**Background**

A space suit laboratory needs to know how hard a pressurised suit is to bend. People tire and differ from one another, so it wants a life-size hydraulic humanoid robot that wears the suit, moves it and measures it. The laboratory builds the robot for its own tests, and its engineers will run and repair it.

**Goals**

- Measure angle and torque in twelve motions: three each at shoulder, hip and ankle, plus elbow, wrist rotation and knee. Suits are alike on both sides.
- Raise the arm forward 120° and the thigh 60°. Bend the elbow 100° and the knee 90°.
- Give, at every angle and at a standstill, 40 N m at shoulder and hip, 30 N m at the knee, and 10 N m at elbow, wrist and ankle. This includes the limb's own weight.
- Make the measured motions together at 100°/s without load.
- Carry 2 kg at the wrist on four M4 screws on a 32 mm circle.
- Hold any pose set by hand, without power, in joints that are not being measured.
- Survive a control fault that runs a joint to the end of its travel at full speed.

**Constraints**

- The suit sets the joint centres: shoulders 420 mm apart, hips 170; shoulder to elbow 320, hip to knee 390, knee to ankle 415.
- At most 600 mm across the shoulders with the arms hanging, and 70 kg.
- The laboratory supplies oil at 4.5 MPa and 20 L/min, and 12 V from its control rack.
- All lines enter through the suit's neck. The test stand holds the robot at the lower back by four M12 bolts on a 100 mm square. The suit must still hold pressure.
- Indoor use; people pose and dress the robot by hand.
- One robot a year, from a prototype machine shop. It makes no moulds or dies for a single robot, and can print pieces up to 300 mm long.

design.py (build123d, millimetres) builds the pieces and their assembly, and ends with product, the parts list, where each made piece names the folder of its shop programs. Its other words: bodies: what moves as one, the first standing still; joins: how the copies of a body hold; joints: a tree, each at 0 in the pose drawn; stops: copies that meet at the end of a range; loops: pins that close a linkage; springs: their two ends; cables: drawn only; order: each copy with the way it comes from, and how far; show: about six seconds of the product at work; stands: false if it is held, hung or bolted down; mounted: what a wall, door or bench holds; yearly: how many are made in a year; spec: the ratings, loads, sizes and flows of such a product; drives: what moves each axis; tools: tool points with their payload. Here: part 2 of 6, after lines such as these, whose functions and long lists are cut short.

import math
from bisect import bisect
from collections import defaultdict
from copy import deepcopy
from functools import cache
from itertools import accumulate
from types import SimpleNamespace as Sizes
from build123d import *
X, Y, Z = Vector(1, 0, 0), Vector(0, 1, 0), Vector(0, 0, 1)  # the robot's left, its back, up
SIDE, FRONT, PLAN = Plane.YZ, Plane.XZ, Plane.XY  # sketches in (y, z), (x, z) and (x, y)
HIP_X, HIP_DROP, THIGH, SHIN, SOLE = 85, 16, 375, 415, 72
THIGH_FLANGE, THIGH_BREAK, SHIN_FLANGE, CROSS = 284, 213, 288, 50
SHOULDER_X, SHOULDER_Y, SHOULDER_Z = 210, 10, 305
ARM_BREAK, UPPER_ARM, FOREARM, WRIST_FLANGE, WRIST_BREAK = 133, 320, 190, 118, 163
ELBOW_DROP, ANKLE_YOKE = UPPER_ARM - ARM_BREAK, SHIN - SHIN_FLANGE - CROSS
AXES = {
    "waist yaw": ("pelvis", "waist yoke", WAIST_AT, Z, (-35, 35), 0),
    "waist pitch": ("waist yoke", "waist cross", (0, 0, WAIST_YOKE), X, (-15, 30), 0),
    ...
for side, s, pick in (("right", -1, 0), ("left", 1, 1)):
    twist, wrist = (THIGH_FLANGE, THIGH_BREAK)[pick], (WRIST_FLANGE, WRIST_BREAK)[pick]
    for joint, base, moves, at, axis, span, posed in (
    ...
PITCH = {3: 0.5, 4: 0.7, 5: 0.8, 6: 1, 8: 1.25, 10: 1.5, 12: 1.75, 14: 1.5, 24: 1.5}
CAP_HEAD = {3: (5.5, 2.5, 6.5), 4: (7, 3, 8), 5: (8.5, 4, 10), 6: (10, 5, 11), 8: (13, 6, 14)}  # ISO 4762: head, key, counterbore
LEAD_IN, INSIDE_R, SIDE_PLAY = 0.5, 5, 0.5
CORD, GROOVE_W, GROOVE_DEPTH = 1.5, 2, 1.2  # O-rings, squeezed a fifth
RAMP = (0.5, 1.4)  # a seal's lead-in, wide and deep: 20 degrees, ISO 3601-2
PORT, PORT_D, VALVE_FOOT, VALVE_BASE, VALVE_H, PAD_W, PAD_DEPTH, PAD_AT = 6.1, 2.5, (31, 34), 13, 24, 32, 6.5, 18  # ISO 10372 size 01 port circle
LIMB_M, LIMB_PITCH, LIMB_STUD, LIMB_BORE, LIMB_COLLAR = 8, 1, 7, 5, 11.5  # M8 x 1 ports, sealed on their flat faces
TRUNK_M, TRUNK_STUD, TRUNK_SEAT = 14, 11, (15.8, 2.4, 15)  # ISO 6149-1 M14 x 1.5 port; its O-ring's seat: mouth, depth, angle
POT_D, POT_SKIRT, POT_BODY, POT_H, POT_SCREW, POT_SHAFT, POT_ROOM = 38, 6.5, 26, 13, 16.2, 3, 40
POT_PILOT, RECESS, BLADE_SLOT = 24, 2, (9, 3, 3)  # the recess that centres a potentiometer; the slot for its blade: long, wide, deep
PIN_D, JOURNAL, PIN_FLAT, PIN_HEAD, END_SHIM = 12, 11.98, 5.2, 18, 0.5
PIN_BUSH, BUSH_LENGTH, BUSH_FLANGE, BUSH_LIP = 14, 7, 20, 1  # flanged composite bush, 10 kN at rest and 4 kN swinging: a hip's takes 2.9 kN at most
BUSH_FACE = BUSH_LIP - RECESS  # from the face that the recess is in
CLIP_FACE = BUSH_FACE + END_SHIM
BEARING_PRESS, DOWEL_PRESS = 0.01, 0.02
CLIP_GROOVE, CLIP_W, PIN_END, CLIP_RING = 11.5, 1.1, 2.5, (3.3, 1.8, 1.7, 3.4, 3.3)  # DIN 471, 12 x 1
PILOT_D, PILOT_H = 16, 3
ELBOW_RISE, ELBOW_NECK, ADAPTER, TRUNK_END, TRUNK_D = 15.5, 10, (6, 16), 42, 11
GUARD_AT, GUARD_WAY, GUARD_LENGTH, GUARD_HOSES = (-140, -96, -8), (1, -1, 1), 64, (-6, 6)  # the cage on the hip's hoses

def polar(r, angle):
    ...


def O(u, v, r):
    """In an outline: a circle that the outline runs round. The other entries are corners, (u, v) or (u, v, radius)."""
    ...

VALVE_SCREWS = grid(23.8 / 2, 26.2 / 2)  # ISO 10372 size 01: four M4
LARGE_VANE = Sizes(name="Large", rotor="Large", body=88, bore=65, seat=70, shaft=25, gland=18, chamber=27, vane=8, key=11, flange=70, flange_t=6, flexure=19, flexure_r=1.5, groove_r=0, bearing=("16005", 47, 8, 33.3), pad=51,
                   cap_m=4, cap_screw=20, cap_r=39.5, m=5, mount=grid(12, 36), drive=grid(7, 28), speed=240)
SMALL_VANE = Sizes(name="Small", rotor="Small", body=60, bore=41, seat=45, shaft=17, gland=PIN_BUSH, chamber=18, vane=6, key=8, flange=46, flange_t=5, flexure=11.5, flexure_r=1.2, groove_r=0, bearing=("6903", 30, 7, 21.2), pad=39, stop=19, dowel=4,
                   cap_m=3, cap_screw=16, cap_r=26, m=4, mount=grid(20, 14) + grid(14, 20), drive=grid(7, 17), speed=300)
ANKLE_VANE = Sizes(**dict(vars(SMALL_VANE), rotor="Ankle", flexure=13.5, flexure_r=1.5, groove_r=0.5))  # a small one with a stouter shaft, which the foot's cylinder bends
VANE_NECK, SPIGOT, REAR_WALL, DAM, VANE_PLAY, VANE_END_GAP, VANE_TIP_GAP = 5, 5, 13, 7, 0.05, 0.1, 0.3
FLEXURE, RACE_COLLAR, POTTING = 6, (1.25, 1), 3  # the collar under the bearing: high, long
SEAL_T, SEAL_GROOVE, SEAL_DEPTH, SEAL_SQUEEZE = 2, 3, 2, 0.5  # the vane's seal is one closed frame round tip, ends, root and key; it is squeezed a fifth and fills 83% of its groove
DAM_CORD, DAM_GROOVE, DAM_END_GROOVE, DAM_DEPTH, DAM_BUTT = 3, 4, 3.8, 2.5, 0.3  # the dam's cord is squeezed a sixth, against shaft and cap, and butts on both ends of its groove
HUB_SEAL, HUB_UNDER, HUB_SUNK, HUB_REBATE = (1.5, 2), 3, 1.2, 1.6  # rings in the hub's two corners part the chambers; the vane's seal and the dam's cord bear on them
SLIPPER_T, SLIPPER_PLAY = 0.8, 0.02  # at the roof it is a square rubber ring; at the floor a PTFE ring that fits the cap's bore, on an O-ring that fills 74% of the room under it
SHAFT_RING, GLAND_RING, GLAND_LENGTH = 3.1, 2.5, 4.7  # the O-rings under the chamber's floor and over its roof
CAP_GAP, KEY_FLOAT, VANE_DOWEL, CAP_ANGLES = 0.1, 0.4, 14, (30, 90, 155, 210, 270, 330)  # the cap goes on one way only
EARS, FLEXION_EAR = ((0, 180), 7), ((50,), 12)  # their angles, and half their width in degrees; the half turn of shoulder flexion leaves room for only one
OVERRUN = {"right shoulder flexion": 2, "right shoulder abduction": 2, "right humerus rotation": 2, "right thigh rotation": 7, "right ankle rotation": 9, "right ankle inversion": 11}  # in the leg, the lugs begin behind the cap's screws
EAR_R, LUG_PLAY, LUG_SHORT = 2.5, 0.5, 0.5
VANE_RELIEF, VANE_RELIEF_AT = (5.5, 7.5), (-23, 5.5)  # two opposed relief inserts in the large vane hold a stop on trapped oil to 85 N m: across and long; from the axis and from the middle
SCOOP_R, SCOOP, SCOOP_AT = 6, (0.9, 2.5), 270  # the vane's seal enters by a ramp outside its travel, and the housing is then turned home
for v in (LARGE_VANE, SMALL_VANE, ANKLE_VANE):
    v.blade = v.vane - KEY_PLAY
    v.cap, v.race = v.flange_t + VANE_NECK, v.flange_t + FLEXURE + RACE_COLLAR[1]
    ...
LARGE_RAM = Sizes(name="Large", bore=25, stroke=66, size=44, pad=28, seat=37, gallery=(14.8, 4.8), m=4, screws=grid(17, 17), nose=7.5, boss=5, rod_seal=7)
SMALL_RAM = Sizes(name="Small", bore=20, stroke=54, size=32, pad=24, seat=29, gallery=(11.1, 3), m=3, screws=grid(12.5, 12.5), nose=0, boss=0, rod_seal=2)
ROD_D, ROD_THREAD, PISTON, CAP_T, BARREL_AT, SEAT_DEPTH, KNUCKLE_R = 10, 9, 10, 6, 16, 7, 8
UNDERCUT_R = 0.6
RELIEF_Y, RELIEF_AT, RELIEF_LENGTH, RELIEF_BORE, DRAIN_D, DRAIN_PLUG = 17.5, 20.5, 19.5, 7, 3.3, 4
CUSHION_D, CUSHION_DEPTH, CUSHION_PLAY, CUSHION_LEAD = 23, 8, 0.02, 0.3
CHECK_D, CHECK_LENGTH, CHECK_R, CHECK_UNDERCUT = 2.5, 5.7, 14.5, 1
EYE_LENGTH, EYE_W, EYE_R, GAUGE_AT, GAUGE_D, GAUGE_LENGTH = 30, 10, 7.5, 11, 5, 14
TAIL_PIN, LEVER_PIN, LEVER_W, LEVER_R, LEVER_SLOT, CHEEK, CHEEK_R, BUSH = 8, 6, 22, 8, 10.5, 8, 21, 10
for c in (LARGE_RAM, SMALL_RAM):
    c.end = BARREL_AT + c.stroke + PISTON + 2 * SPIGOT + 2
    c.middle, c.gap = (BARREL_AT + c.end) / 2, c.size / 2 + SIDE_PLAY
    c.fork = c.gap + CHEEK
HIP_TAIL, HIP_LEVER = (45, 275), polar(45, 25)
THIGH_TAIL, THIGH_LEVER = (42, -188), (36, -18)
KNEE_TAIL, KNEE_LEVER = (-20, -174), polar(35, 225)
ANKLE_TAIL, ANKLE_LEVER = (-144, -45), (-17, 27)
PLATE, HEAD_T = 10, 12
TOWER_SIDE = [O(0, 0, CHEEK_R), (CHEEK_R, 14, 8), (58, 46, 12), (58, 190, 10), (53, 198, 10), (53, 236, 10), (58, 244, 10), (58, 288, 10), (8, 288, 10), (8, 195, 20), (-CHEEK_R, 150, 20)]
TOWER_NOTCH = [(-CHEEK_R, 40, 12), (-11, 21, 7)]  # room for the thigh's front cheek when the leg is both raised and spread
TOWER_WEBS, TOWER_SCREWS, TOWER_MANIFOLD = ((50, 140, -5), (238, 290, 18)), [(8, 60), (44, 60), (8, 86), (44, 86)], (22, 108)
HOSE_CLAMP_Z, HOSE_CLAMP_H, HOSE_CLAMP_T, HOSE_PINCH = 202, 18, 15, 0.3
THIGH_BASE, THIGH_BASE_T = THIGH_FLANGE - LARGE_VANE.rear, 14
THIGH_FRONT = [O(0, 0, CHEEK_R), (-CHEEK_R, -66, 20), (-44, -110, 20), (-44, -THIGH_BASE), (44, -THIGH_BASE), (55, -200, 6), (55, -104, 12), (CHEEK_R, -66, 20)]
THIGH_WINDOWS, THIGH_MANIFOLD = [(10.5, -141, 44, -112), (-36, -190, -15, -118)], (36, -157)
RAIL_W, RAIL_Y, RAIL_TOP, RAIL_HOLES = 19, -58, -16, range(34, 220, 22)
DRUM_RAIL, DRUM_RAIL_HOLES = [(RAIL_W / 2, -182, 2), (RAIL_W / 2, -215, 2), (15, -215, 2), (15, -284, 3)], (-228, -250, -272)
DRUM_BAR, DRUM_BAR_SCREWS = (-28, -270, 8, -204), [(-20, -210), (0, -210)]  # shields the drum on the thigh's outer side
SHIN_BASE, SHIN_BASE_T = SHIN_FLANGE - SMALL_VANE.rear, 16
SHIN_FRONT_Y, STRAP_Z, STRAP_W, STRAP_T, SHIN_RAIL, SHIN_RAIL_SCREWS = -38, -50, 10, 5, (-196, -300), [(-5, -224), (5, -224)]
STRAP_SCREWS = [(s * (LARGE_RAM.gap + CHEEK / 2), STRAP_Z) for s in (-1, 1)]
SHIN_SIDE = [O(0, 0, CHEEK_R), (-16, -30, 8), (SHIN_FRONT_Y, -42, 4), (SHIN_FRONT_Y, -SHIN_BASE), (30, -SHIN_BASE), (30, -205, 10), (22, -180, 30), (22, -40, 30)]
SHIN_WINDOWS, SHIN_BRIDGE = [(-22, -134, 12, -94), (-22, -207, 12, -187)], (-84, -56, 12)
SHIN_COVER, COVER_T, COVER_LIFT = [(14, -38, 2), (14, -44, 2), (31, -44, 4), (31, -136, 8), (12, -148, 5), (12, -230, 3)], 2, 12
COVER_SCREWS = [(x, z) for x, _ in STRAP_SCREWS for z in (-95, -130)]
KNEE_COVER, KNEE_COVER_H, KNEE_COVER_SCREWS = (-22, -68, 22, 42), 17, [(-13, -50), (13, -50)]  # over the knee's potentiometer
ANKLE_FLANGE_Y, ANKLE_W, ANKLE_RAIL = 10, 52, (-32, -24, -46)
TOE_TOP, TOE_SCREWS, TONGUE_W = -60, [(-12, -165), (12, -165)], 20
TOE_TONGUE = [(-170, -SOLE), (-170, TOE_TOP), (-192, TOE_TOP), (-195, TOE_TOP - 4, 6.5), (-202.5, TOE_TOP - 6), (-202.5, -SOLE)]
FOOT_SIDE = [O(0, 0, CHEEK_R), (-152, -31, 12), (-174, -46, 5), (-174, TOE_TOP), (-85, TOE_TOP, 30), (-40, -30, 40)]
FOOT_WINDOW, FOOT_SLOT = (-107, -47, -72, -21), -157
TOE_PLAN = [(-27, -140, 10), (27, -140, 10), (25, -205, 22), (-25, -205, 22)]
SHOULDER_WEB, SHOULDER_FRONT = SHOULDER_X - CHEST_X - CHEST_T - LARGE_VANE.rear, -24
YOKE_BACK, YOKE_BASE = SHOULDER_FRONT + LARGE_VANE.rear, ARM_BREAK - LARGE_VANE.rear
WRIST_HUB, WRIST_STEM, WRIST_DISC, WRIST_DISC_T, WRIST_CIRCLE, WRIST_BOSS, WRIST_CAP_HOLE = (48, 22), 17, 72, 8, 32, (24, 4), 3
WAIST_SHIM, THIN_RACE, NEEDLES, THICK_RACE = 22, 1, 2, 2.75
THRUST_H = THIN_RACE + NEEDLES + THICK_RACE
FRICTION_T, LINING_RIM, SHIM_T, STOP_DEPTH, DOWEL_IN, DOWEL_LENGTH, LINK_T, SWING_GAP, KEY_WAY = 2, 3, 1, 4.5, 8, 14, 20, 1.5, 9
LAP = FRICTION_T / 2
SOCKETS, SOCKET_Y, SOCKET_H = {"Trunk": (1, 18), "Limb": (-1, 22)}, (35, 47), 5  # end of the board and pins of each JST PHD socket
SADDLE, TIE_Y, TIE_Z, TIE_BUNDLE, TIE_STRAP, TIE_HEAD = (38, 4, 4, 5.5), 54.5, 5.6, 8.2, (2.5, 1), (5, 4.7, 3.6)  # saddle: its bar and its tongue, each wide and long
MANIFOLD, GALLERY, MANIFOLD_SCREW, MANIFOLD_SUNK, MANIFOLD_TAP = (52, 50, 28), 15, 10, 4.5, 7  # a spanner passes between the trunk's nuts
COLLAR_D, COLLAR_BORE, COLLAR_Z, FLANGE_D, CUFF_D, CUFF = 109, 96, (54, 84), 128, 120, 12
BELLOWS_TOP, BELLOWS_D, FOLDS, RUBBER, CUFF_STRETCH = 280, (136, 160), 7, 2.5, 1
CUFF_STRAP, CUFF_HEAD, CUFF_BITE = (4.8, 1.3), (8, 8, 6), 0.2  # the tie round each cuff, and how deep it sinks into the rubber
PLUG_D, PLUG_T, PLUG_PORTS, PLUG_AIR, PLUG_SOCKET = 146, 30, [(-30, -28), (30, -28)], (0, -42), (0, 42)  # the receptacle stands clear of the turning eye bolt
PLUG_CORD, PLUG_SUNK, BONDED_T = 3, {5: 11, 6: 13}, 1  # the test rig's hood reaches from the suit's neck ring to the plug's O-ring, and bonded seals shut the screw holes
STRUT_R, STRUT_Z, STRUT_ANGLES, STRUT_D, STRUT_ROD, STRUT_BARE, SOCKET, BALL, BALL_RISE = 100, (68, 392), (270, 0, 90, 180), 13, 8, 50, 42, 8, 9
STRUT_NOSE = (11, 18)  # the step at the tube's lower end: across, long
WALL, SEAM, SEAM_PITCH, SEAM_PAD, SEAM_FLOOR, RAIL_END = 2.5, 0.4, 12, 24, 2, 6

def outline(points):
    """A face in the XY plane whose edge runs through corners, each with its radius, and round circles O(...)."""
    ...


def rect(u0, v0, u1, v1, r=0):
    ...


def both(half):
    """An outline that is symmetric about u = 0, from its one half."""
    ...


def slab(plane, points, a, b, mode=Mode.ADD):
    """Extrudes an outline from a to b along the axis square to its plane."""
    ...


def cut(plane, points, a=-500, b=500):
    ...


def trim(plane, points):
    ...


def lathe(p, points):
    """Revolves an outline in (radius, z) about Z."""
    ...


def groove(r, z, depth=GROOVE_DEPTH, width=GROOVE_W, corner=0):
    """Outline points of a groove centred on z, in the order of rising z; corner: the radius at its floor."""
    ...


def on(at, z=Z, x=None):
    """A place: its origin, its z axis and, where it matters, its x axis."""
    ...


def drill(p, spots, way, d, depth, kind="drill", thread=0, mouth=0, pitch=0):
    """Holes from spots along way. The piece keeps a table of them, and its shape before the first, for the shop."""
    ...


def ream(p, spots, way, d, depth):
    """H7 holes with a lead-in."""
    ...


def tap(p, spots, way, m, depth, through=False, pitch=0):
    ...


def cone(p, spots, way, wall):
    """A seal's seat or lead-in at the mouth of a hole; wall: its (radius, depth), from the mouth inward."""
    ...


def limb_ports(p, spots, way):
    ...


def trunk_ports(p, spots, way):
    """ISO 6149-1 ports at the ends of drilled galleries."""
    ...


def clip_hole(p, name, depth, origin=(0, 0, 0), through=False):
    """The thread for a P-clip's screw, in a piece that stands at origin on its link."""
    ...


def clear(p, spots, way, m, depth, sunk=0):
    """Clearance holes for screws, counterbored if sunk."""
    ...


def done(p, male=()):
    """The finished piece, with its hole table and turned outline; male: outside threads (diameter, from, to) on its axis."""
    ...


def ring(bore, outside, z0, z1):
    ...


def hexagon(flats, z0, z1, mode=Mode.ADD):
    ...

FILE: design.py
def make_ball_socket():
    """The ball's middle is the origin; the stud comes in along +x, the shank stands along z."""
    with BuildPart() as p:
        with Locations(on((1.6, 0, 0), X)):
            Cylinder(STRUT_D / 2, BALL)
        lathe(p, [(0, 5), (2.3, 5), (2.3, 8), (4, 10), (4, 16), (STRUT_D / 2, 18), (STRUT_D / 2, SOCKET), (3, SOCKET), (3, SOCKET - 10), (0, SOCKET - 10)])
        Sphere(BALL / 2 + 0.05, mode=Mode.SUBTRACT)
    return p.part


def make_strut_tube():
    low, top, (nose, long) = SOCKET + STRUT_BARE, STRUT_Z[1] - STRUT_Z[0] - SOCKET, STRUT_NOSE
    with BuildPart() as p:
        lathe(p, [(STRUT_ROD / 2 + 0.05, low), (nose / 2, low, 1), (nose / 2, low + long), (STRUT_D / 2, low + long + 1), (STRUT_D / 2, top, 1), (3, top), (3, top + 8), (0, top + 8), (0, top - 10), (STRUT_ROD / 2 + 0.05, top - 10)])
    return p.part


def make_strut_rod():
    top = STRUT_Z[1] - STRUT_Z[0] - SOCKET - STRUT_BARE - 10
    with BuildPart() as p:
        lathe(p, [(0, SOCKET - 8), (3, SOCKET - 8), (3, SOCKET), (STRUT_ROD / 2, SOCKET), (STRUT_ROD / 2, top), (0, top)])
    return p.part


def make_eye_bolt():
    with BuildPart() as p:
        lathe(p, [(0, -20), (6, -20), (6, 0), (15, 0), (15, 4), (9, 10), (0, 10)])
        with Locations(on((0, 0, 27), Y)):
            Torus(21, 5.9)
    return p.part


def make_signal_receptacle():
    with BuildPart() as p:
        lathe(p, [(0, -PLUG_T), (12, -PLUG_T), (12, 0), (16, 0), (16, 4), (14, 4), (14, 22), (12, 22), (12, 10), (0, 10)])
        slab(PLAN, rect(10.5, -1, 12.5, 1), 10, 22)  # key
    return p.part


def board_socket(name):
    """A side-entry socket with its plug in it."""
    half, (back, front) = SOCKETS[name][1] / 2 + 1, SOCKET_Y
    with BuildPart() as p:
        slab(PLAN, rect(-half, back, half, front - 2.5), 0, SOCKET_H)
        slab(PLAN, rect(0.6 - half, front - 2.5, half - 0.6, front), 0.3, SOCKET_H - 0.3)
        slab(PLAN, rect(-1, back + 4, 1, front), SOCKET_H - 1, SOCKET_H + 0.6)  # key
    return p.part


def bearing_ring(v, outer):
    _, outside, wide, between = v.bearing
    return ring(between + 0.1, outside, 0, wide) if outer else ring(v.shaft, between, 0, wide)


def torque_gauge(v):
    """The bridge is bonded on the flexure and potted there."""
    return ring(v.flexure + 0.1, v.flexure + 2 * POTTING, v.flange_t + v.flexure_r, v.flange_t + FLEXURE - v.flexure_r)


def make_relief_valve():
    """Its soft nose seals on the floor of its bore; oil comes in at the nose and leaves at the waist."""
    nose, waist, length = RELIEF_BORE / 2 - 0.1, RELIEF_BORE / 2 - 0.75, RELIEF_LENGTH
    with BuildPart() as p:
        lathe(p, [(0, -length), (nose, -length), (nose, 1.5 - length), (waist, 1.5 - length), (waist, -LIMB_STUD), (LIMB_M / 2, -LIMB_STUD), (LIMB_M / 2, 0), (0, 0)])
        hexagon(4, -3, 0, Mode.SUBTRACT)
    return p.part


def hub_slipper(v):
    """It opens at its one joint to pass over the hub, and the cap's bore closes it."""
    r = v.shaft / 2 + VANE_PLAY
    with BuildPart() as p:
        lathe(p, rect(r - SLIPPER_T, SLIPPER_PLAY, r, GROOVE_W - SLIPPER_PLAY))
        cut(PLAN, rect(-VANE_PLAY, 0, VANE_PLAY, v.shaft))
    return p.part


def hub_seal(v):
    """Drawn with its free bore, and with its outside as it is when stretched on the hub."""
    wall, wide = HUB_SEAL
    return ring(v.shaft - HUB_UNDER, v.shaft + 2 * (wall - GROOVE_DEPTH), 0, wide)


def dam_cord(v):
    """One cord, along the dam's tip and round the corner over its end."""
    sunk, top, end = DAM_DEPTH - DAM_CORD / 2, v.roof + DAM_BUTT, v.bore / 2 - 1 + DAM_END_GROOVE / 2 + DAM_BUTT
    with BuildPart() as p:
        with BuildLine(FRONT) as path:
            Polyline((v.shaft / 2 + sunk, top), (v.shaft / 2 + sunk, v.floor + sunk), (end, v.floor + sunk))
        with BuildSketch(Plane((v.shaft / 2 + sunk, 0, top))):
            Circle(DAM_CORD / 2)
        sweep(path=path.line, transition=Transition.RIGHT)
    return p.part


def stop_dowel(d, length=DOWEL_LENGTH):
    with BuildPart() as p:
        lathe(p, [(0, 0), (d / 2 - 0.25, 0), (d / 2, 1), (d / 2, length - 1), (d / 2 - 0.25, length), (0, length)])
    return p.part


def thrust_race(c):
    return ring(c.bolt + 0.1, c.race, 0, THIN_RACE)


def thrust_cage(c):
    """The needles in their cage, and the thick race that spreads the load over them."""
    bore, r, top = c.bolt / 2 + 0.05, c.race / 2, THIN_RACE + NEEDLES
    with BuildPart() as p:
        lathe(p, [(bore, THIN_RACE), (r - 0.3, THIN_RACE), (r - 0.3, top), (r, top), (r, THRUST_H - 0.3), (r - 0.3, THRUST_H), (bore, THRUST_H)])
    return p.part


def bonded_seal(m):
    return ring(m + 0.2, m + 4, 0, BONDED_T)


def spring_washer(c):
    outside, bore, thick = c.spring
    return ring(bore, outside, 0, thick)


def make_cable_tie():
    """Closed round a bundle that runs along y."""
    r, (wide, thick), (long, across, high) = TIE_BUNDLE / 2, TIE_STRAP, TIE_HEAD
    with BuildPart() as p:
        with Locations((r + thick / 2, 0, r + high / 2)):
            Box(long, across, high)
        fillet(p.edges().filter_by(Axis.Z), 1)
        with BuildSketch(FRONT):
            Circle(r + thick)
            Rectangle(r + thick, r + thick, align=Align.MIN)
            Circle(r, mode=Mode.SUBTRACT)
        extrude(amount=wide / 2, both=True)
    return p.part


def make_cuff_tie():
    """Closed round a cuff of the bellows, with its head at the back."""
    r, (wide, thick), (long, across, high) = (CUFF_D - CUFF_STRETCH) / 2 + RUBBER - CUFF_BITE, CUFF_STRAP, CUFF_HEAD
    with BuildPart() as p:
        slab(FRONT, rect(-long / 2, -across / 2, long / 2, across / 2, 1), r + thick / 2, r + high)
        lathe(p, rect(r, -wide / 2, r + thick, wide / 2))
    return p.part


# ================================================================ vane actuators
def valve_face(p, face, across, reach):
    """Ports of a servo valve on the pad at face. Pressure and return run across the pad, from hose to hose; the two service ports go reach deep."""
    pad = Plane(face)
    at, down = pad.from_local_coords, -pad.z_dir
    for y in (-PORT, PORT):
        drill(p, [at((-across / 2, y, -PAD_DEPTH))], pad.x_dir, LIMB_BORE, across)
        for s in (-1, 1):
            limb_ports(p, [at((s * across / 2, y, -PAD_DEPTH))], pad.x_dir * -s)
    drill(p, [at((0, y, 0)) for y in (-PORT, PORT)], down, PORT_D, PAD_DEPTH)
    drill(p, [at((x, 0, 0)) for x in (-PORT, PORT)], down, PORT_D, reach)
    tap(p, [at((x, y, 0)) for x, y in VALVE_SCREWS], down, 4, 8.5)


def pin_end(face):
    """Outline of a journal's end in the recess of the face at that z: circlip groove and lead-in."""
    r, z, end = JOURNAL / 2, face + CLIP_FACE, face + CLIP_FACE + PIN_END
    return [*groove(r, z + CLIP_W / 2, r - CLIP_GROOVE / 2, CLIP_W), (r, end - LEAD_IN), (r - LEAD_IN, end), (0, end)]


def blade_slot(face):
    """The slot in a journal's end that drives the potentiometer."""
    (long, wide, deep), end = BLADE_SLOT, face + CLIP_FACE + PIN_END
    cut(PLAN, [O(s * (long - wide) / 2, 0, wide / 2) for s in (-1, 1)], end - deep, end)


def vane_housing(v):
    r, corner, flat = v.bore / 2, 4.5 if v is LARGE_VANE else 3.5, v.pad - 2 * PAD_DEPTH
    pad = [(flat, max(PAD_W / 2 + 2, math.ceil(math.sqrt(v.body**2 / 4 - flat**2)))), (flat, PAD_W / 2), (v.pad, PAD_W / 2)]
    with BuildPart() as p:
        slab(PLAN, [O(0, 0, v.body / 2), *((x, -y) for x, y in pad), *pad[::-1]], v.mouth, v.rear)
        with BuildSketch(PLAN.offset(v.mouth)) as chamber:
            Circle(r)
            Rectangle(r + 1, DAM, align=(Align.MIN, Align.CENTER), mode=Mode.SUBTRACT)  # the fixed dam
            fillet(chamber.vertices().group_by(Axis.X)[-1], corner)
            Circle(v.shaft / 2 + VANE_TIP_GAP)
        extrude(amount=v.roof - v.mouth, mode=Mode.SUBTRACT)
        cut(PLAN, [O(x, 0, DAM_END_GROOVE / 2) for x in (0, r - 1)], v.mouth, v.floor + DAM_DEPTH)
        ream(p, [(0, 0, v.mouth)], Z, v.seat, SPIGOT)
        ream(p, [(0, 0, v.rear)], -Z, POT_PILOT, RECESS)
        ream(p, [(0, 0, v.rear - RECESS)], -Z, PIN_BUSH, REAR_WALL - RECESS)
        if v.gland > PIN_BUSH:
            drill(p, [(0, 0, v.roof)], Z, v.gland, REAR_WALL + BUSH_FACE - BUSH_LENGTH, "bore")
        cone(p, [(0, 0, v.roof)], Z, [(v.gland / 2 + RAMP[0], 0), (v.gland / 2, RAMP[1])])
        cone(p, [(*polar(r - SCOOP_R - 0.1, SCOOP_AT), v.floor)], Z, [(SCOOP_R + SCOOP[0], 0), (SCOOP_R, SCOOP[1])])
        drill(p, [(v.shaft / 2 + DAM_DEPTH - DAM_GROOVE / 2, 0, v.mouth)], Z, DAM_GROOVE, v.roof - v.mouth, "first")
        tap(p, [(x, y, v.mouth) for x, y in v.cap_screws], Z, v.cap_m, 2 * v.cap_m + 3)
        tap(p, [(x, y, v.rear) for x, y in v.mount], -Z, v.m, 2 * v.m + 3.5)
        tap(p, [(x, 0, v.rear) for x in (-POT_SCREW, POT_SCREW)], -Z, 3, 7)
        valve_face(p, on((v.pad, 0, v.mouth + PAD_AT), X, Y), PAD_W, v.pad - r + 5)
    return done(p)


def vane_sense(joint):
    """1 if the joint's axis points to its actuator's rear, else -1."""
    return round(Plane(VANES[joint][1]).z_dir.dot(AXES[joint][3]))


def sector(r0, r1, start, end):
    """A part of a ring in the XY plane, between two angles."""
    arcs = [Edge.make_three_point_arc(*(polar(r, a) for a in (start, (start + end) / 2, end))) for r in (r0, r1)]
    return Face(Wire(arcs + [Edge.make_line(polar(r0, a), polar(r1, a)) for a in (start, end)]))


def corners_at(sketch, r):
    return [corner for corner in sketch.vertices() if abs(math.hypot(corner.X, corner.Y) - r) < 1e-4 and abs(corner.Y) > 1e-4]


def vane_ears(joint):
    return FLEXION_EAR if joint == "right shoulder flexion" else EARS


def stop_lugs(joint):
    """The lugs on a cap's rim: a ring, less the sweep of each ear and a notch for each screw's head."""
    v, (ears, half), (low, high) = VANES[joint][0], vane_ears(joint), sorted(vane_sense(joint) * end for end in AXES[joint][4])
    inner, notch = v.flange / 2 + LUG_PLAY, math.degrees(CAP_HEAD[v.cap_m][2] / 2 / v.cap_r)
    gaps = [(ear + low - half - OVERRUN[joint], ear + high + half + OVERRUN[joint]) for ear in ears] + [(angle - notch, angle + notch) for angle in CAP_ANGLES]
    with BuildSketch(mode=Mode.PRIVATE) as lugs:
        Circle(v.body / 2 + 1)
        Circle(inner, mode=Mode.SUBTRACT)
        for gap in gaps:
            add(sector(inner - 1, v.body, *gap), mode=Mode.SUBTRACT)
        fillet(corners_at(lugs, inner), EAR_R)
    return lugs.sketch


def vane_cap(joint, spanner_holes=False):
    """Its screws draw the spigot down on the dam and the chamber's rim, as its flange stands clear. The joint's stops are its lugs or, at the wrist, the ends of its slot."""
    v = VANES[joint][0]
    _, outside, wide, inner = v.bearing
    seat, land, r, relief = outside - BEARING_PRESS, v.shaft / 2 + VANE_PLAY, v.seat / 2 - 0.02, v.mouth - LEAD_IN
    front, rim = (LUG_SHORT, [(v.flange / 2 + LUG_PLAY, z) for z in (v.cap, LUG_SHORT)]) if v is not SMALL_VANE else (v.cap, [])
    with BuildPart() as p:
        lathe(p, [(seat / 2 + LEAD_IN, v.cap), *rim, (v.body / 2 - LEAD_IN, front), (v.body / 2, front + LEAD_IN), (v.body / 2, v.mouth - CAP_GAP), (r, v.mouth - CAP_GAP), *groove(r, v.mouth + SPIGOT / 2), (r, v.floor - 0.3), (r - 0.3, v.floor),
                  (land, v.floor), (land, relief + RAMP[1]), (land + RAMP[0], relief), (inner / 2 + 1, relief), (inner / 2 + 1, v.race + wide), (seat / 2, v.race + wide), (seat / 2, v.cap + LEAD_IN)])
        if rim:
            with BuildSketch():
                Circle(v.body / 2 + LEAD_IN)
                add(stop_lugs(joint), mode=Mode.SUBTRACT)
            extrude(amount=v.cap, mode=Mode.SUBTRACT)
        else:
            stop_slot(v, (0, 0, v.cap - LAP), Z, -X, joint, axis=Z * vane_sense(joint))
        clear(p, [(x, y, v.cap) for x, y in v.cap_screws], Z, v.cap_m, v.mouth - CAP_GAP - v.cap)
        for out in (Vector(polar(1, 45 + 90 * k)) for k in range(4 * spanner_holes)):
            drill(p, [out * (v.body / 2) + Z * ((v.cap + v.mouth) / 2)], -out, WRIST_CAP_HOLE, WRIST_CAP_HOLE)
    return done(p)


def key_reach(v):
    """From the key's middle to either end."""
    return v.chamber / 2 - 3


def vane_key(v, wide, play=0):
    reach = key_reach(v) - wide / 2 + play
    return [O(0, v.middle - reach, wide / 2), O(0, v.middle + reach, wide / 2)]


def vane_shaft(v, ears=None):
    """The vane floats along its key seat, so that no end load on the shaft reaches it."""
    r, pilot, gland, step, rim = v.shaft / 2, PILOT_D / 2 - 0.02, v.gland / 2 - VANE_PLAY, v.roof + GLAND_LENGTH, (v.body if ears else v.flange) / 2
    collar, under = r + RACE_COLLAR[0], v.flange_t + FLEXURE
    flexure = [(v.flexure / 2, v.flange_t, v.flexure_r), (v.flexure / 2, under, v.flexure_r), (collar, under), (collar, v.race), (r, v.race)]
    rebate = [(r, v.roof - HUB_REBATE), (r - GROOVE_DEPTH, v.roof - HUB_REBATE), (r - GROOVE_DEPTH, v.roof - VANE_TIP_GAP), (gland, v.roof - VANE_TIP_GAP)]
    with BuildPart() as p:
        lathe(p, [(0, -PILOT_H), (pilot - LEAD_IN, -PILOT_H), (pilot, LEAD_IN - PILOT_H), (pilot, 0), (rim - LEAD_IN, 0), (rim, LEAD_IN), (rim, v.flange_t - LEAD_IN), (rim - LEAD_IN, v.flange_t),
                  *flexure, *groove(r, v.floor - SHAFT_RING, corner=v.groove_r), *groove(r, v.floor - HUB_SUNK + GROOVE_W / 2, GROOVE_DEPTH + SLIPPER_T - VANE_PLAY, corner=v.groove_r), *rebate,
                  *groove(gland, v.roof + GLAND_RING), (gland, step - 0.3), (gland - 0.3, step), (JOURNAL / 2, step), *pin_end(v.rear)])
        if ears:
            with BuildSketch() as waste:
                Circle(rim + 1)
                Circle(v.flange / 2, mode=Mode.SUBTRACT)
                for angle in ears[0]:
                    add(sector(r, v.body, angle - ears[1], angle + ears[1]), mode=Mode.SUBTRACT)
                fillet(corners_at(waste, v.flange / 2), EAR_R)
            extrude(amount=v.flange_t, mode=Mode.SUBTRACT)
        cut(SIDE, vane_key(v, v.vane, KEY_FLOAT), -r - 1, v.key - r)
        blade_slot(v.rear)
        tap(p, [(x, y, 0) for x, y in v.drive], Z, v.m, v.flange_t, through=True)
        if not ears:
            ream(p, [(-v.stop, 0, 0)], Z, v.dowel - DOWEL_PRESS, v.flange_t)
    return done(p)


def seal_outline(v, proud):
    """The faces on which the vane seals, in its middle plane: bore, floor, hub, key seat and roof; grown by proud."""
    tip, root, seat, half, key = -v.bore / 2 - proud, proud - v.shaft / 2, v.key - v.shaft / 2 + proud, v.chamber / 2 + proud, key_reach(v) + KEY_FLOAT + proud
    return [(x, v.middle + z) for z, x in both([(half, tip), (half, root), (key, root), (key, seat)])]


def vane_reliefs(v):
    """The places of the relief inserts, one from each face."""
    x, z = VANE_RELIEF_AT
    return [on((x, s * v.blade / 2, v.middle + s * z), Y * s) for s in (-1, 1) if v is LARGE_VANE]


def vane(v):
    tip, root = VANE_TIP_GAP - v.bore / 2, -v.shaft / 2 - VANE_PLAY
    with BuildPart() as p:
        slab(FRONT, rect(tip, v.floor + VANE_END_GAP, root, v.roof - VANE_END_GAP), -v.blade / 2, v.blade / 2)
        slab(SIDE, vane_key(v, v.blade), root, v.key - v.shaft / 2)
        with BuildSketch(FRONT):
            add(outline(seal_outline(v, 1)))
            add(outline(seal_outline(v, -SEAL_DEPTH)), mode=Mode.SUBTRACT)
        extrude(amount=SEAL_GROOVE / 2, both=True, mode=Mode.SUBTRACT)
        for at in vane_reliefs(v):
            ream(p, [at.position], -Plane(at).z_dir, VANE_RELIEF[0], v.blade)
    return done(p)


def vane_seal(v):
    with BuildPart() as p:
        slab(FRONT, seal_outline(v, SEAL_SQUEEZE), -SEAL_T / 2, SEAL_T / 2)
        cut(FRONT, seal_outline(v, -SEAL_DEPTH))
    return done(p)


# ================================================================ cylinders and hinges
def relief_ports(c):
    """The places of the relief valves, flush in the barrel's sides: the tail side's, then the rod side's."""
    return [on((s * c.size / 2, RELIEF_Y, c.middle - s * RELIEF_AT), X * s) for s in (1, -1) if c is LARGE_RAM]


def drain_mouth(c):
    return on((PORT, c.pad - PAD_DEPTH, BARREL_AT), -Z)


def barrel(c, screws=()):
    """The edges beside the ports stay square, so that each fitting's seal has a whole flat."""
    h, (gallery_y, gallery_d), reliefs = c.size / 2, c.gallery, relief_ports(c)
    with BuildPart() as p:
        slab(PLAN, both([(h, -h, 2), (h, c.pad)]), BARREL_AT, c.end)
        for z, way, x, past in ((BARREL_AT, Z, -PORT, RELIEF_AT - 1.5 if reliefs else 1.5), (c.end, -Z, PORT, 1.5)):
            ream(p, [(0, 0, z)], way, c.seat, SEAT_DEPTH)
            drill(p, [Vector(x, gallery_y, z) + way * SEAT_DEPTH], way, gallery_d, c.middle - BARREL_AT - SEAT_DEPTH + past, "flat" if reliefs else "drill")
            tap(p, [(u, v, z) for u, v in c.screws], way, c.m, 3 * c.m)
        ream(p, [(0, 0, c.end - SEAT_DEPTH)], -Z, c.bore, c.end - BARREL_AT - 2 * SEAT_DEPTH)
        valve_face(p, on((0, c.pad, c.middle), Y, X), c.size, c.pad - gallery_y)
        for port in map(Plane, reliefs):
            limb_ports(p, [port.origin], -port.z_dir)
            drill(p, [port.origin], -port.z_dir, RELIEF_BORE, RELIEF_LENGTH, "flat")
            drill(p, [port.offset(-RELIEF_LENGTH).origin], -port.z_dir, LIMB_BORE, h + PORT + 1 - RELIEF_LENGTH, "flat")  # from the valve's nose to the far gallery
        if reliefs:
            drill(p, [drain_mouth(c).position], Z, DRAIN_PLUG, DRAIN_PLUG, "flat")
            drill(p, [drain_mouth(c).position + Z * DRAIN_PLUG], Z, DRAIN_D, c.middle - PORT - BARREL_AT - DRAIN_PLUG)
        if screws:
            tap(p, screws, Y, 3, 5.8)
    return done(p)


def cushion_pocket(face, way):
    """Outline points of the pocket in a spigot that ends at face and points along way, from its mouth to its floor."""
    r, land = CUSHION_D / 2, CUSHION_DEPTH - CHECK_UNDERCUT
    return [(u, face - way * z) for u, z in ((r + CUSHION_LEAD, 0), (r, CUSHION_LEAD), (r, land), (CHECK_R, land), (CHECK_R, CUSHION_DEPTH))]


def cushion_checks(c, face):
    """The places of the check inserts in a spigot that ends at face."""
    return [(x, 0, face) for x in (-CHECK_R, CHECK_R) if c.nose]


def cap_outline(c, face, way, back):
    """An end cap as turned: a sealed spigot that points along way from face, and the round that its square is milled from."""
    r, rim = c.seat / 2 - 0.02, math.ceil(c.size / math.sqrt(2))
    return [(u, face + way * z) for u, z in ((rim, -back), (rim, 0), (r, 0), *groove(r, SPIGOT / 2), (r, SPIGOT - LEAD_IN), (r - LEAD_IN, SPIGOT))]


def tail_cap(c):
    h, back, face = c.size / 2, BARREL_AT - CAP_T, BARREL_AT + SPIGOT
    inside = [*cushion_pocket(face, 1), (0, face - CUSHION_DEPTH)] if c.nose else [(0, face)]
    with BuildPart() as p:
        lathe(p, [(0, -KNUCKLE_R - 1), *cap_outline(c, BARREL_AT, 1, BARREL_AT + KNUCKLE_R + 1), *inside])
        trim(PLAN, rect(-h, -h, h, h, 2))
        trim(SIDE, both([O(0, 0, KNUCKLE_R), (KNUCKLE_R, back), (c.size, back), (c.size, c.end)]))
        ream(p, [(-h, 0, 0)], X, TAIL_PIN + 2, c.size)
        clear(p, [(x, y, back) for x, y in c.screws], Z, c.m, CAP_T)
        if checks := cushion_checks(c, face):
            ream(p, checks, -Z, CHECK_D, CUSHION_DEPTH)
    return done(p)


def gland(c):
    """Where it has a cushion's pocket, a boss gives the rod its guide back."""
    h, r, face, top = c.size / 2, ROD_D / 2, c.end - SPIGOT, c.end + CAP_T
    outside = [(r, top + c.boss), (c.bore / 2, top + c.boss), (c.bore / 2 + c.boss, top)] if c.boss else [(r, top)]
    pocket, floor = (cushion_pocket(face, -1), face + CUSHION_DEPTH) if c.nose else ([], face)
    with BuildPart() as p:
        lathe(p, [*outside, *cap_outline(c, c.end, -1, CAP_T), *pocket, (r + LEAD_IN, floor), (r, floor + LEAD_IN), *groove(r, c.end + c.rod_seal, -GROOVE_DEPTH)])
        trim(PLAN, rect(-h, -h, h, h, 2))
        clear(p, [(x, y, top) for x, y in c.screws], -Z, c.m, CAP_T)
        if checks := cushion_checks(c, face):
            ream(p, checks, Z, CHECK_D, CUSHION_DEPTH)
    return done(p)


def cushion_nose(root, tip):
    r = CUSHION_D / 2 - CUSHION_PLAY
    return [(r, root), (r, tip - math.copysign(CUSHION_LEAD, tip - root)), (r - CUSHION_LEAD, tip)]


def piston(c):
    """A large one has a cushion's nose on each face, and the upper nose is centred on the rod."""
    r, low, top = c.bore / 2 - 0.03, -c.nose, PISTON + c.nose
    body = [(r - LEAD_IN, 0), (r, LEAD_IN), *groove(r, PISTON / 2), (r, PISTON - LEAD_IN), (r - LEAD_IN, PISTON)]
    if c.nose:
        body = [*cushion_nose(0, low)[::-1], *body, *cushion_nose(PISTON, top), (ROD_D / 2 + LEAD_IN, top), (ROD_D / 2, top - LEAD_IN), (ROD_D / 2, PISTON)]
    with BuildPart() as p:
        lathe(p, [(0, low), *body, (0, PISTON)])
        tap(p, [(0, 0, low)], Z, 6, PISTON + c.nose, through=True)
    return done(p)


def stop_tube(lost):
    """It shortens a large cylinder's stroke by lost, and is the cushion's nose too: it stops on the pocket's floor."""
    r, length = ROD_D / 2, lost + CUSHION_DEPTH - LARGE_RAM.nose
    with BuildPart() as p:
        lathe(p, [(r + LEAD_IN, 0), *cushion_nose(0, length), (r, length), (r, LEAD_IN)])
    return done(p)


def piston_rod(length):
    r = ROD_D / 2 - 0.02
    end = [(0, -ROD_THREAD), (2.3, -ROD_THREAD), (3, 0.7 - ROD_THREAD), (3, -2), (2.3, -2, UNDERCUT_R), (2.3, 0, UNDERCUT_R), (r - LEAD_IN, 0), (r, 1)]
    with BuildPart() as p:
        lathe(p, [*end, *((u, length - z, *corner) for u, z, *corner in end[::-1])])
    return done(p, male=[(6, -ROD_THREAD, -2), (6, length + ROD_THREAD, length + 2)])


def make_load_link():
    with BuildPart() as p:
        slab(SIDE, both([O(0, 0, EYE_R), (6, -EYE_LENGTH)]), -EYE_W / 2, EYE_W / 2)
        ream(p, [(EYE_W / 2, 0, 0)], -X, LEVER_PIN + 2, EYE_W)
        drill(p, [(0, -EYE_R, -GAUGE_AT)], Y, GAUGE_D, 2 * EYE_R)  # the gauges sit on the webs beside this hole
        tap(p, [(0, 0, -EYE_LENGTH)], Z, 6, ROD_THREAD + 1.5)
    return done(p)


def clevis_pin(d, grip, groove_d):
    r, h = d / 2 - 0.02, grip / 2
    with BuildPart() as p:
        lathe(p, [(0, -h - 2), (r + 1, -h - 2), (r + 1.5, -h - 1.5), (r + 1.5, -h), (r, -h), *groove(r, h + 0.5, r - groove_d / 2, 0.8), (r, h + 2), (r - LEAD_IN, h + PIN_END), (0, h + PIN_END)])
    return done(p)


def hinge_pin(c):
    face, head = c.fork + BUSH_FACE, PIN_HEAD / 2
    with BuildPart() as p:
        lathe(p, [(0, -face - 2), (head - LEAD_IN, -face - 2), (head, -face - 1.5), (head, -face), (JOURNAL / 2, -face), *pin_end(c.fork)])
        cut(FRONT, rect(PIN_FLAT, c.size / 3 - 4.5, PIN_D, c.size / 3 + 4.5))  # flat for the set screw
        blade_slot(c.fork)
    return done(p)


def fork_holes(p, c, at, out, tail):
    """Recessed bush seats in line through both cheeks, the potentiometer's screws on the side out, and the cylinder's tail pin."""
    face = Vector(at) + out * c.fork
    ream(p, [face], -out, POT_PILOT, RECESS)
    drill(p, [Vector(at) - out * c.fork], out, POT_PILOT, RECESS, "flat")
    ream(p, [face - out * RECESS], -out, PIN_BUSH, 2 * (c.fork - RECESS))
    tap(p, [face + Z * z for z in (-POT_SCREW, POT_SCREW)], -out, 3, CHEEK, through=True)
    ream(p, [face + Vector(tail)], -out, TAIL_PIN, 2 * c.fork)


def tongue_holes(p, c, at, out, lever, screw, wall):
    """The hinge pin's bore with its set screw, which comes from the side screw through wall, and the lever pin's."""
    ream(p, [Vector(at) - out * (c.size / 2)], out, PIN_D, c.size)
    tap(p, [Vector(at) + out * (c.size / 3) + screw * wall], -screw, 5, wall - 4, through=True)
    ream(p, [Vector(at) + Vector(lever) - out * (LEVER_W / 2)], out, LEVER_PIN, LEVER_W)


def drive_holes(p, v, face, thick, sunk=0):
    """Where a vane's output flange is screwed on; face is the actuator's place."""
    flange = Plane(face)
    ream(p, [flange.origin], -flange.z_dir, PILOT_D, PILOT_H + 1)
    if sunk:
        drill(p, [flange.from_local_coords((x, y, -thick)) for x, y in v.drive], flange.z_dir, CAP_HEAD[v.m][2], sunk, "flat")
    clear(p, [flange.from_local_coords((x, y, 0)) for x, y in v.drive], -flange.z_dir, v.m, thick - sunk)


def mount_holes(p, v, face, thick, room=0):
    """Where a vane's housing is screwed on, with room for its potentiometer."""
    rear = Plane(face).offset(v.rear)
    drill(p, [rear.origin], rear.z_dir, POT_ROOM, thick + room, "flat")
    clear(p, [rear.from_local_coords((x, y, 0)) for x, y in v.mount[:4]], rear.z_dir, v.m, thick)


def manifold_taps(flat):
    w, _, t = MANIFOLD
    return [on((s * w / 2, 0, t / 2), X * s) for s in (-1, 1)] if flat else [Pos(x, y, t) for y in (MANIFOLD_TAP, -MANIFOLD_TAP) for x in (-GALLERY, GALLERY)]

def manifold(flat):
    """Two galleries from end to end; the limbs' hoses leave at its face or, where it lies flat behind the pelvis band, at its sides."""
    w, h, t = MANIFOLD
    with BuildPart() as p:
        slab(FRONT, rect(-w / 2, 0, w / 2, t, 2), -h / 2, h / 2)
        drill(p, [(x, -h / 2, t / 2) for x in (-GALLERY, GALLERY)], Y, TRUNK_M - PITCH[TRUNK_M], h)
        for s in (-1, 1):
            trunk_ports(p, [(x, s * h / 2, t / 2) for x in (-GALLERY, GALLERY)], Y * -s)
        for port in manifold_taps(flat):
            limb_ports(p, [port.position], -Plane(port).z_dir)
        clear(p, [(0, y, t) for y in (-MANIFOLD_SCREW, MANIFOLD_SCREW)], -Z, 4, t, sunk=MANIFOLD_SUNK)
    return done(p)


# ================================================================ right limbs
# each vane actuator's place on the link that carries its housing: output flange, way to its rear, side of its valve
VANES = {
    "right shoulder flexion": (LARGE_VANE, on((SHOULDER_WEB - SHOULDER_X, SHOULDER_Y, SHOULDER_Z), X, Y)),
    "right shoulder abduction": (LARGE_VANE, on((0, YOKE_BACK, 0), -Y, X)),
    "right humerus rotation": (LARGE_VANE, on((0, 0, -ARM_BREAK), Z, X)),
    "right wrist rotation": (SMALL_VANE, on((0, 0, -WRIST_FLANGE), Z, Y)),
    "right thigh rotation": (LARGE_VANE, on((0, 0, -THIGH_FLANGE), Z, Y)),
    "right ankle rotation": (ANKLE_VANE, on((0, 0, -SHIN_FLANGE), Z, Y)),
    "right ankle inversion": (ANKLE_VANE, on((0, ANKLE_FLANGE_Y, -ANKLE_YOKE), Y, Z)),
}
VANE_CAPS = {joint: f"{name} vane cap" for joint, name in zip(VANES, ("Flexion", "Abduction", "Humerus", "Wrist", "Thigh", "Ankle", "Inversion"))}
SLOT = LEVER_SLOT / 2
EAR = LEVER_W / 2


def driven(joint):
    """A vane's size, and its place as seen from the link that it turns."""
    size, place = VANES[joint]
    return size, Pos(-Vector(AXES[joint][2])) * place


def make_hip_tower():
    c, ((low0, low1, low_y), (high0, high1, high_y)) = LARGE_RAM, TOWER_WEBS
    with BuildPart() as p:
        slab(SIDE, TOWER_SIDE + TOWER_NOTCH, -c.fork, c.fork)
        cut(FRONT, rect(-c.gap, -40, c.gap, low0, 6.5))
        cut(FRONT, rect(-c.gap, low1, c.gap, high0, 6.5))
        cut(FRONT, rect(-c.gap, 0, c.gap, low1 + 20), low_y, 100)
        cut(FRONT, rect(-c.gap, low1, c.gap, high1), high_y, 100)
        fork_holes(p, c, (0, 0, 0), -X, (0, *HIP_TAIL))
        drill(p, [(-c.fork, y, z) for y, z in TOWER_SCREWS], X, 15, CHEEK)  # way in for screw and driver
        clear(p, [(c.fork, y, z) for y, z in TOWER_SCREWS], -X, 8, CHEEK)
        tap(p, [(-c.fork, TOWER_MANIFOLD[0], z) for z in (TOWER_MANIFOLD[1] - MANIFOLD_SCREW, TOWER_MANIFOLD[1] + MANIFOLD_SCREW, HOSE_CLAMP_Z)], X, 4, CHEEK, through=True)
        clip_hole(p, "hip clip", 9, (-HIP_X, 0, 0))
    return done(p)


def make_hose_clamp():
    """One of two halves that pinch the trunk hoses over the hip's manifold; the hoses run along y."""
    w = MANIFOLD[0] / 2
    with BuildPart() as p:
        slab(FRONT, both([(w, 0), (w, HOSE_CLAMP_T, 4)]), -HOSE_CLAMP_H / 2, HOSE_CLAMP_H / 2)
        with Locations([on((x, 0, -HOSE_PINCH), Y) for x in (-GALLERY, GALLERY)]):
            Cylinder((TRUNK_D + HOSE_PINCH) / 2, HOSE_CLAMP_H, mode=Mode.SUBTRACT)
        clear(p, [(0, 0, HOSE_CLAMP_T)], -Z, 4, HOSE_CLAMP_T)
    return done(p)


def make_hose_guard():
    """A cage that keeps the two trunk hoses side by side in front of the hip; they run along z."""
    r, h = TRUNK_D / 2, GUARD_LENGTH / 2
    with BuildPart() as p:
        slab(PLAN, [O(x, 0, r + 3.5) for x in GUARD_HOSES], -h, h)
        cut(PLAN, [O(x, 0, r) for x in GUARD_HOSES])
        cut(SIDE, rect(-4.5, 5 - h, 4.5, h - 5, 2))
        cut(FRONT, rect(-7, 5 - h, 7, h - 5, 2))
    return done(p)


def make_hip_block():
    h, top, low = LARGE_RAM.size / 2, 15, -HIP_DROP - 15
    side_x, side_z = THIGH_LEVER[0], THIGH_LEVER[1] - HIP_DROP
    with BuildPart() as p:
        slab(PLAN, [(-h, -h, 3), (h, -h, 3), (h, -EAR, 4.5), (60, -EAR), (60, EAR), (h, EAR, 4.5), (h, h, 3), (EAR, h, 4.5), (EAR, 60), (-EAR, 60), (-EAR, h, 4.5), (-h, h, 3)], -60, 60)
        trim(SIDE, [(-30, -60), (h, -60), (h, 10, 4.5), O(*HIP_LEVER, LEVER_R), (8, top, 10), (-30, top)])
        trim(FRONT, [(-30, low), (10, low, 10), O(side_x, side_z, LEVER_R), (h, side_z + LEVER_R, 4.5), (h, 60), (-30, 60)])
        cut(PLAN, rect(-SLOT, 26, SLOT, 70, 4.5))
        cut(PLAN, rect(-SLOT, 0, SLOT, 70), top + 1, 60)
        cut(PLAN, rect(h + 1, -SLOT, 70, SLOT, 4.5))
        cut(PLAN, rect(0, -SLOT, 70, SLOT), -60, low - 2)
        tongue_holes(p, LARGE_RAM, (0, 0, 0), -X, (0, *HIP_LEVER), Z, top)
        tongue_holes(p, LARGE_RAM, (0, 0, -HIP_DROP), Y, (THIGH_LEVER[0], 0, THIGH_LEVER[1]), -Z, top)
    return done(p)


def make_thigh_frame():
    c = LARGE_RAM
    with BuildPart() as p:
        slab(FRONT, THIGH_FRONT, -c.fork, c.fork)
        cut(SIDE, rect(-c.gap, THIGH_BASE_T - THIGH_BASE, c.gap, 40, 6))
        for window in THIGH_WINDOWS:
            cut(FRONT, rect(*window, 6.5))
        slab(FRONT, rect(-RAIL_W / 2, -THIGH_BASE, RAIL_W / 2, RAIL_TOP), RAIL_Y, -c.fork)
        fork_holes(p, c, (0, 0, 0), Y, (THIGH_TAIL[0], 0, THIGH_TAIL[1]))
        mount_holes(p, *VANES["right thigh rotation"], THIGH_BASE_T, 4)
        tap(p, [(x, RAIL_Y, -z) for x in (-SEAM_PITCH / 2, SEAM_PITCH / 2) for z in RAIL_HOLES], Y, 3, 7)
        tap(p, [(THIGH_MANIFOLD[0], -c.fork, THIGH_MANIFOLD[1] + z) for z in (-MANIFOLD_SCREW, MANIFOLD_SCREW)], Y, 4, CHEEK, through=True)
        tap(p, [(-LARGE_VANE.body / 2, y, z) for y, z in DRUM_BAR_SCREWS], X, 4, 11)
        clip_hole(p, "thigh clip", CHEEK, through=True)
    return done(p)


def make_drum_rail():
    with BuildPart() as p:
        slab(FRONT, both(DRUM_RAIL), RAIL_Y - STRAP_T, RAIL_Y)
        clear(p, [(x, RAIL_Y, z) for x in (-SEAM_PITCH / 2, SEAM_PITCH / 2) for z in (*(-z for z in RAIL_HOLES[-2:]), *DRUM_RAIL_HOLES)], -Y, 3, STRAP_T)
    return done(p)


def make_drum_bar():
    face = -LARGE_VANE.body / 2
    with BuildPart() as p:
        slab(SIDE, rect(*DRUM_BAR, 3), face - PLATE, face)
        clear(p, [(face - PLATE, y, z) for y, z in DRUM_BAR_SCREWS], X, 4, PLATE, sunk=4)
    return done(p)


def make_knee_block():
    h, r, z = LARGE_RAM.size / 2, LARGE_VANE.flange / 2 + 3, THIGH_FLANGE - THIGH
    with BuildPart() as p:
        Cylinder(r, 140, align=(Align.CENTER, Align.CENTER, Align.MAX))
        trim(SIDE, [(50, 0), (50, -HEAD_T), (17, -HEAD_T, 8), O(0, z, 17), O(KNEE_LEVER[0], z + KNEE_LEVER[1], LEVER_R), (-20, z + 10, 20), (-20, -HEAD_T, 8), (-50, -HEAD_T), (-50, 0)])
        trim(FRONT, both([(50, 0), (50, -HEAD_T), (17, -HEAD_T, 6.5), (17, z + 22, 6.5), (h, z + 16), (h, z - 12), (EAR, z - 17, 4.5), (EAR, z - 45)]))
        cut(FRONT, rect(-SLOT, z - 45, SLOT, z - 11))
        drive_holes(p, *driven("right thigh rotation"), HEAD_T)
        tongue_holes(p, LARGE_RAM, (0, 0, z), -X, (0, *KNEE_LEVER), Y, 17)
    return done(p)


def channel(c, low, high, bridge):
    """Clears the room between a frame's cheeks from low to high, but for a bridge at the back."""
    z0, z1, y = bridge
    cut(FRONT, rect(-c.gap, low, c.gap, z0, INSIDE_R))
    cut(FRONT, rect(-c.gap, z1, c.gap, high, INSIDE_R))
    cut(FRONT, rect(-c.gap, z0 - 10, c.gap, z1 + 10), -100, y)


def make_shin_frame():
    c = LARGE_RAM
    with BuildPart() as p:
        slab(SIDE, SHIN_SIDE, -c.fork, c.fork)
        channel(c, SHIN_BASE_T - SHIN_BASE, 40, SHIN_BRIDGE)
        for window in SHIN_WINDOWS:
            cut(SIDE, rect(*window, 7))
        fork_holes(p, c, (0, 0, 0), -X, (0, *KNEE_TAIL))
        mount_holes(p, *VANES["right ankle rotation"], SHIN_BASE_T, 4)
        tap(p, [(x, SHIN_FRONT_Y, z) for x, z in STRAP_SCREWS + COVER_SCREWS + SHIN_RAIL_SCREWS], Y, 3, 7)
        tap(p, [(-c.fork, y, z) for y, z in KNEE_COVER_SCREWS], X, 3, CHEEK, through=True)
        clip_hole(p, "shin clip", CHEEK, through=True)
    return done(p)


def make_shin_strap():
    c = LARGE_RAM
    with BuildPart() as p:
        slab(FRONT, rect(-c.fork, STRAP_Z - STRAP_W / 2, c.fork, STRAP_Z + STRAP_W / 2, 2), SHIN_FRONT_Y - STRAP_T, SHIN_FRONT_Y)
        clear(p, [(x, SHIN_FRONT_Y, z) for x, z in STRAP_SCREWS], -Y, 3, STRAP_T)
    return done(p)


def make_shin_rail():
    top, low = SHIN_RAIL
    with BuildPart() as p:
        slab(FRONT, rect(-SEAM_PAD / 2, low, SEAM_PAD / 2, top, 3), SHIN_FRONT_Y - STRAP_T, SHIN_FRONT_Y)
        clear(p, [(x, SHIN_FRONT_Y, z) for x, z in SHIN_RAIL_SCREWS] + [(0, SHIN_FRONT_Y, low + z) for z in (10, 32, 54)], -Y, 3, STRAP_T)
    return done(p)


def make_shin_cover():
    """It stands on spacers, clear of the knee cylinder's swing."""
    back = SHIN_FRONT_Y - STRAP_T - COVER_LIFT
    with BuildPart() as p:
        slab(FRONT, both(SHIN_COVER), back - COVER_T, back)
        clear(p, [(x, back, z) for x, z in STRAP_SCREWS + COVER_SCREWS + SHIN_RAIL_SCREWS], -Y, 3, COVER_T)
    return done(p)


def make_knee_cover():
    (front, low, back, top), face = KNEE_COVER, -LARGE_RAM.fork
    with BuildPart() as p:
        slab(SIDE, rect(*KNEE_COVER, 14), face - KNEE_COVER_H, face)
        cut(SIDE, rect(front + COVER_T, -POT_ROOM / 2 - 8, back - COVER_T, top - COVER_T, 12), face + COVER_T - KNEE_COVER_H, face)
        cut(SIDE, rect(-4.5, low, 4.5, 0), face + COVER_T - KNEE_COVER_H, face)  # way for the potentiometer's lead
        clear(p, [(face - KNEE_COVER_H, y, z) for y, z in KNEE_COVER_SCREWS], X, 3, KNEE_COVER_H, sunk=3.5)
    return done(p)


def make_ankle_bracket():
    back, (front, inner, low) = ANKLE_FLANGE_Y + SMALL_VANE.rear, ANKLE_RAIL
    with BuildPart() as p:
        slab(FRONT, both([O(0, -ANKLE_YOKE, SMALL_VANE.body / 2), (ANKLE_W / 2, 0)]), inner, back + PLATE)
        cut(SIDE, rect(-60, -150, back, -PLATE, 6.5))
        slab(FRONT, both([(SEAM_PAD / 2, low, 4), (SEAM_PAD / 2, 0)]), front, inner)
        slab(SIDE, [(inner, -PLATE), (inner + 7, -PLATE), (inner + 1, -PLATE - 1, 5), (inner, -PLATE - 7)], -SEAM_PAD / 2, SEAM_PAD / 2)  # root of the front rail
        drive_holes(p, *driven("right ankle rotation"), PLATE)
        clear(p, [(x, back + PLATE, z - ANKLE_YOKE) for z, x in SMALL_VANE.mount[:4]], -Y, SMALL_VANE.m, PLATE)
        drill(p, [(0, back + PLATE, -ANKLE_YOKE)], -Y, POT_ROOM, PLATE, "flat")
        tap(p, [(0, front, low + z) for z in (7, 15, 23)], Y, 3, inner - front, through=True)
    return done(p)


def make_ankle_block():
    h, r = SMALL_RAM.size / 2, SMALL_VANE.flange / 2
    lever = ANKLE_LEVER[0], ANKLE_LEVER[1] - CROSS
    with BuildPart() as p:
        slab(SIDE, [O(0, -CROSS, 13), (ANKLE_FLANGE_Y, -30, 10), (ANKLE_FLANGE_Y, 30), (0, 30), (0, -14, 4.5), O(*lever, LEVER_R)], -r - 1, r + 1)
        trim(FRONT, both([O(0, 0, r), (h, -20, 6.5), (h, -70)]))
        for s in (-1, 1):
            cut(SIDE, rect(-40, -36, 0, 0, 4.5), s * EAR, s * 30)
        cut(FRONT, rect(-SLOT, -70, SLOT, 0), -40, -9)
        drive_holes(p, *driven("right ankle inversion"), ANKLE_FLANGE_Y)
        tongue_holes(p, SMALL_RAM, (0, 0, -CROSS), X, (0, *ANKLE_LEVER), Y, 13)
    return done(p)


def make_foot_frame():
    c = SMALL_RAM
    with BuildPart() as p:
        slab(SIDE, FOOT_SIDE, -c.fork, c.fork)
        cut(PLAN, rect(-c.gap, FOOT_SLOT, c.gap, 40, INSIDE_R))
        cut(SIDE, rect(*FOOT_WINDOW, 9))
        fork_holes(p, c, (0, 0, 0), X, (0, *ANKLE_TAIL))
        tap(p, [(x, y, TOE_TOP) for x, y in TOE_SCREWS], Z, 5, 11)
    return done(p)


def make_toe_pad():
    with BuildPart() as p:
        slab(PLAN, TOE_PLAN, -SOLE, TOE_TOP)
        trim(SIDE, [(-130, -SOLE), (-130, TOE_TOP), (-180, TOE_TOP, 30), (-210, TOE_TOP - 8), (-210, -SOLE)])
        slab(SIDE, TOE_TONGUE, -TONGUE_W / 2, TONGUE_W / 2)
        clear(p, [(x, y, -SOLE) for x, y in TOE_SCREWS], Z, 5, SOLE + TOE_TOP, sunk=5.5)
    return done(p)
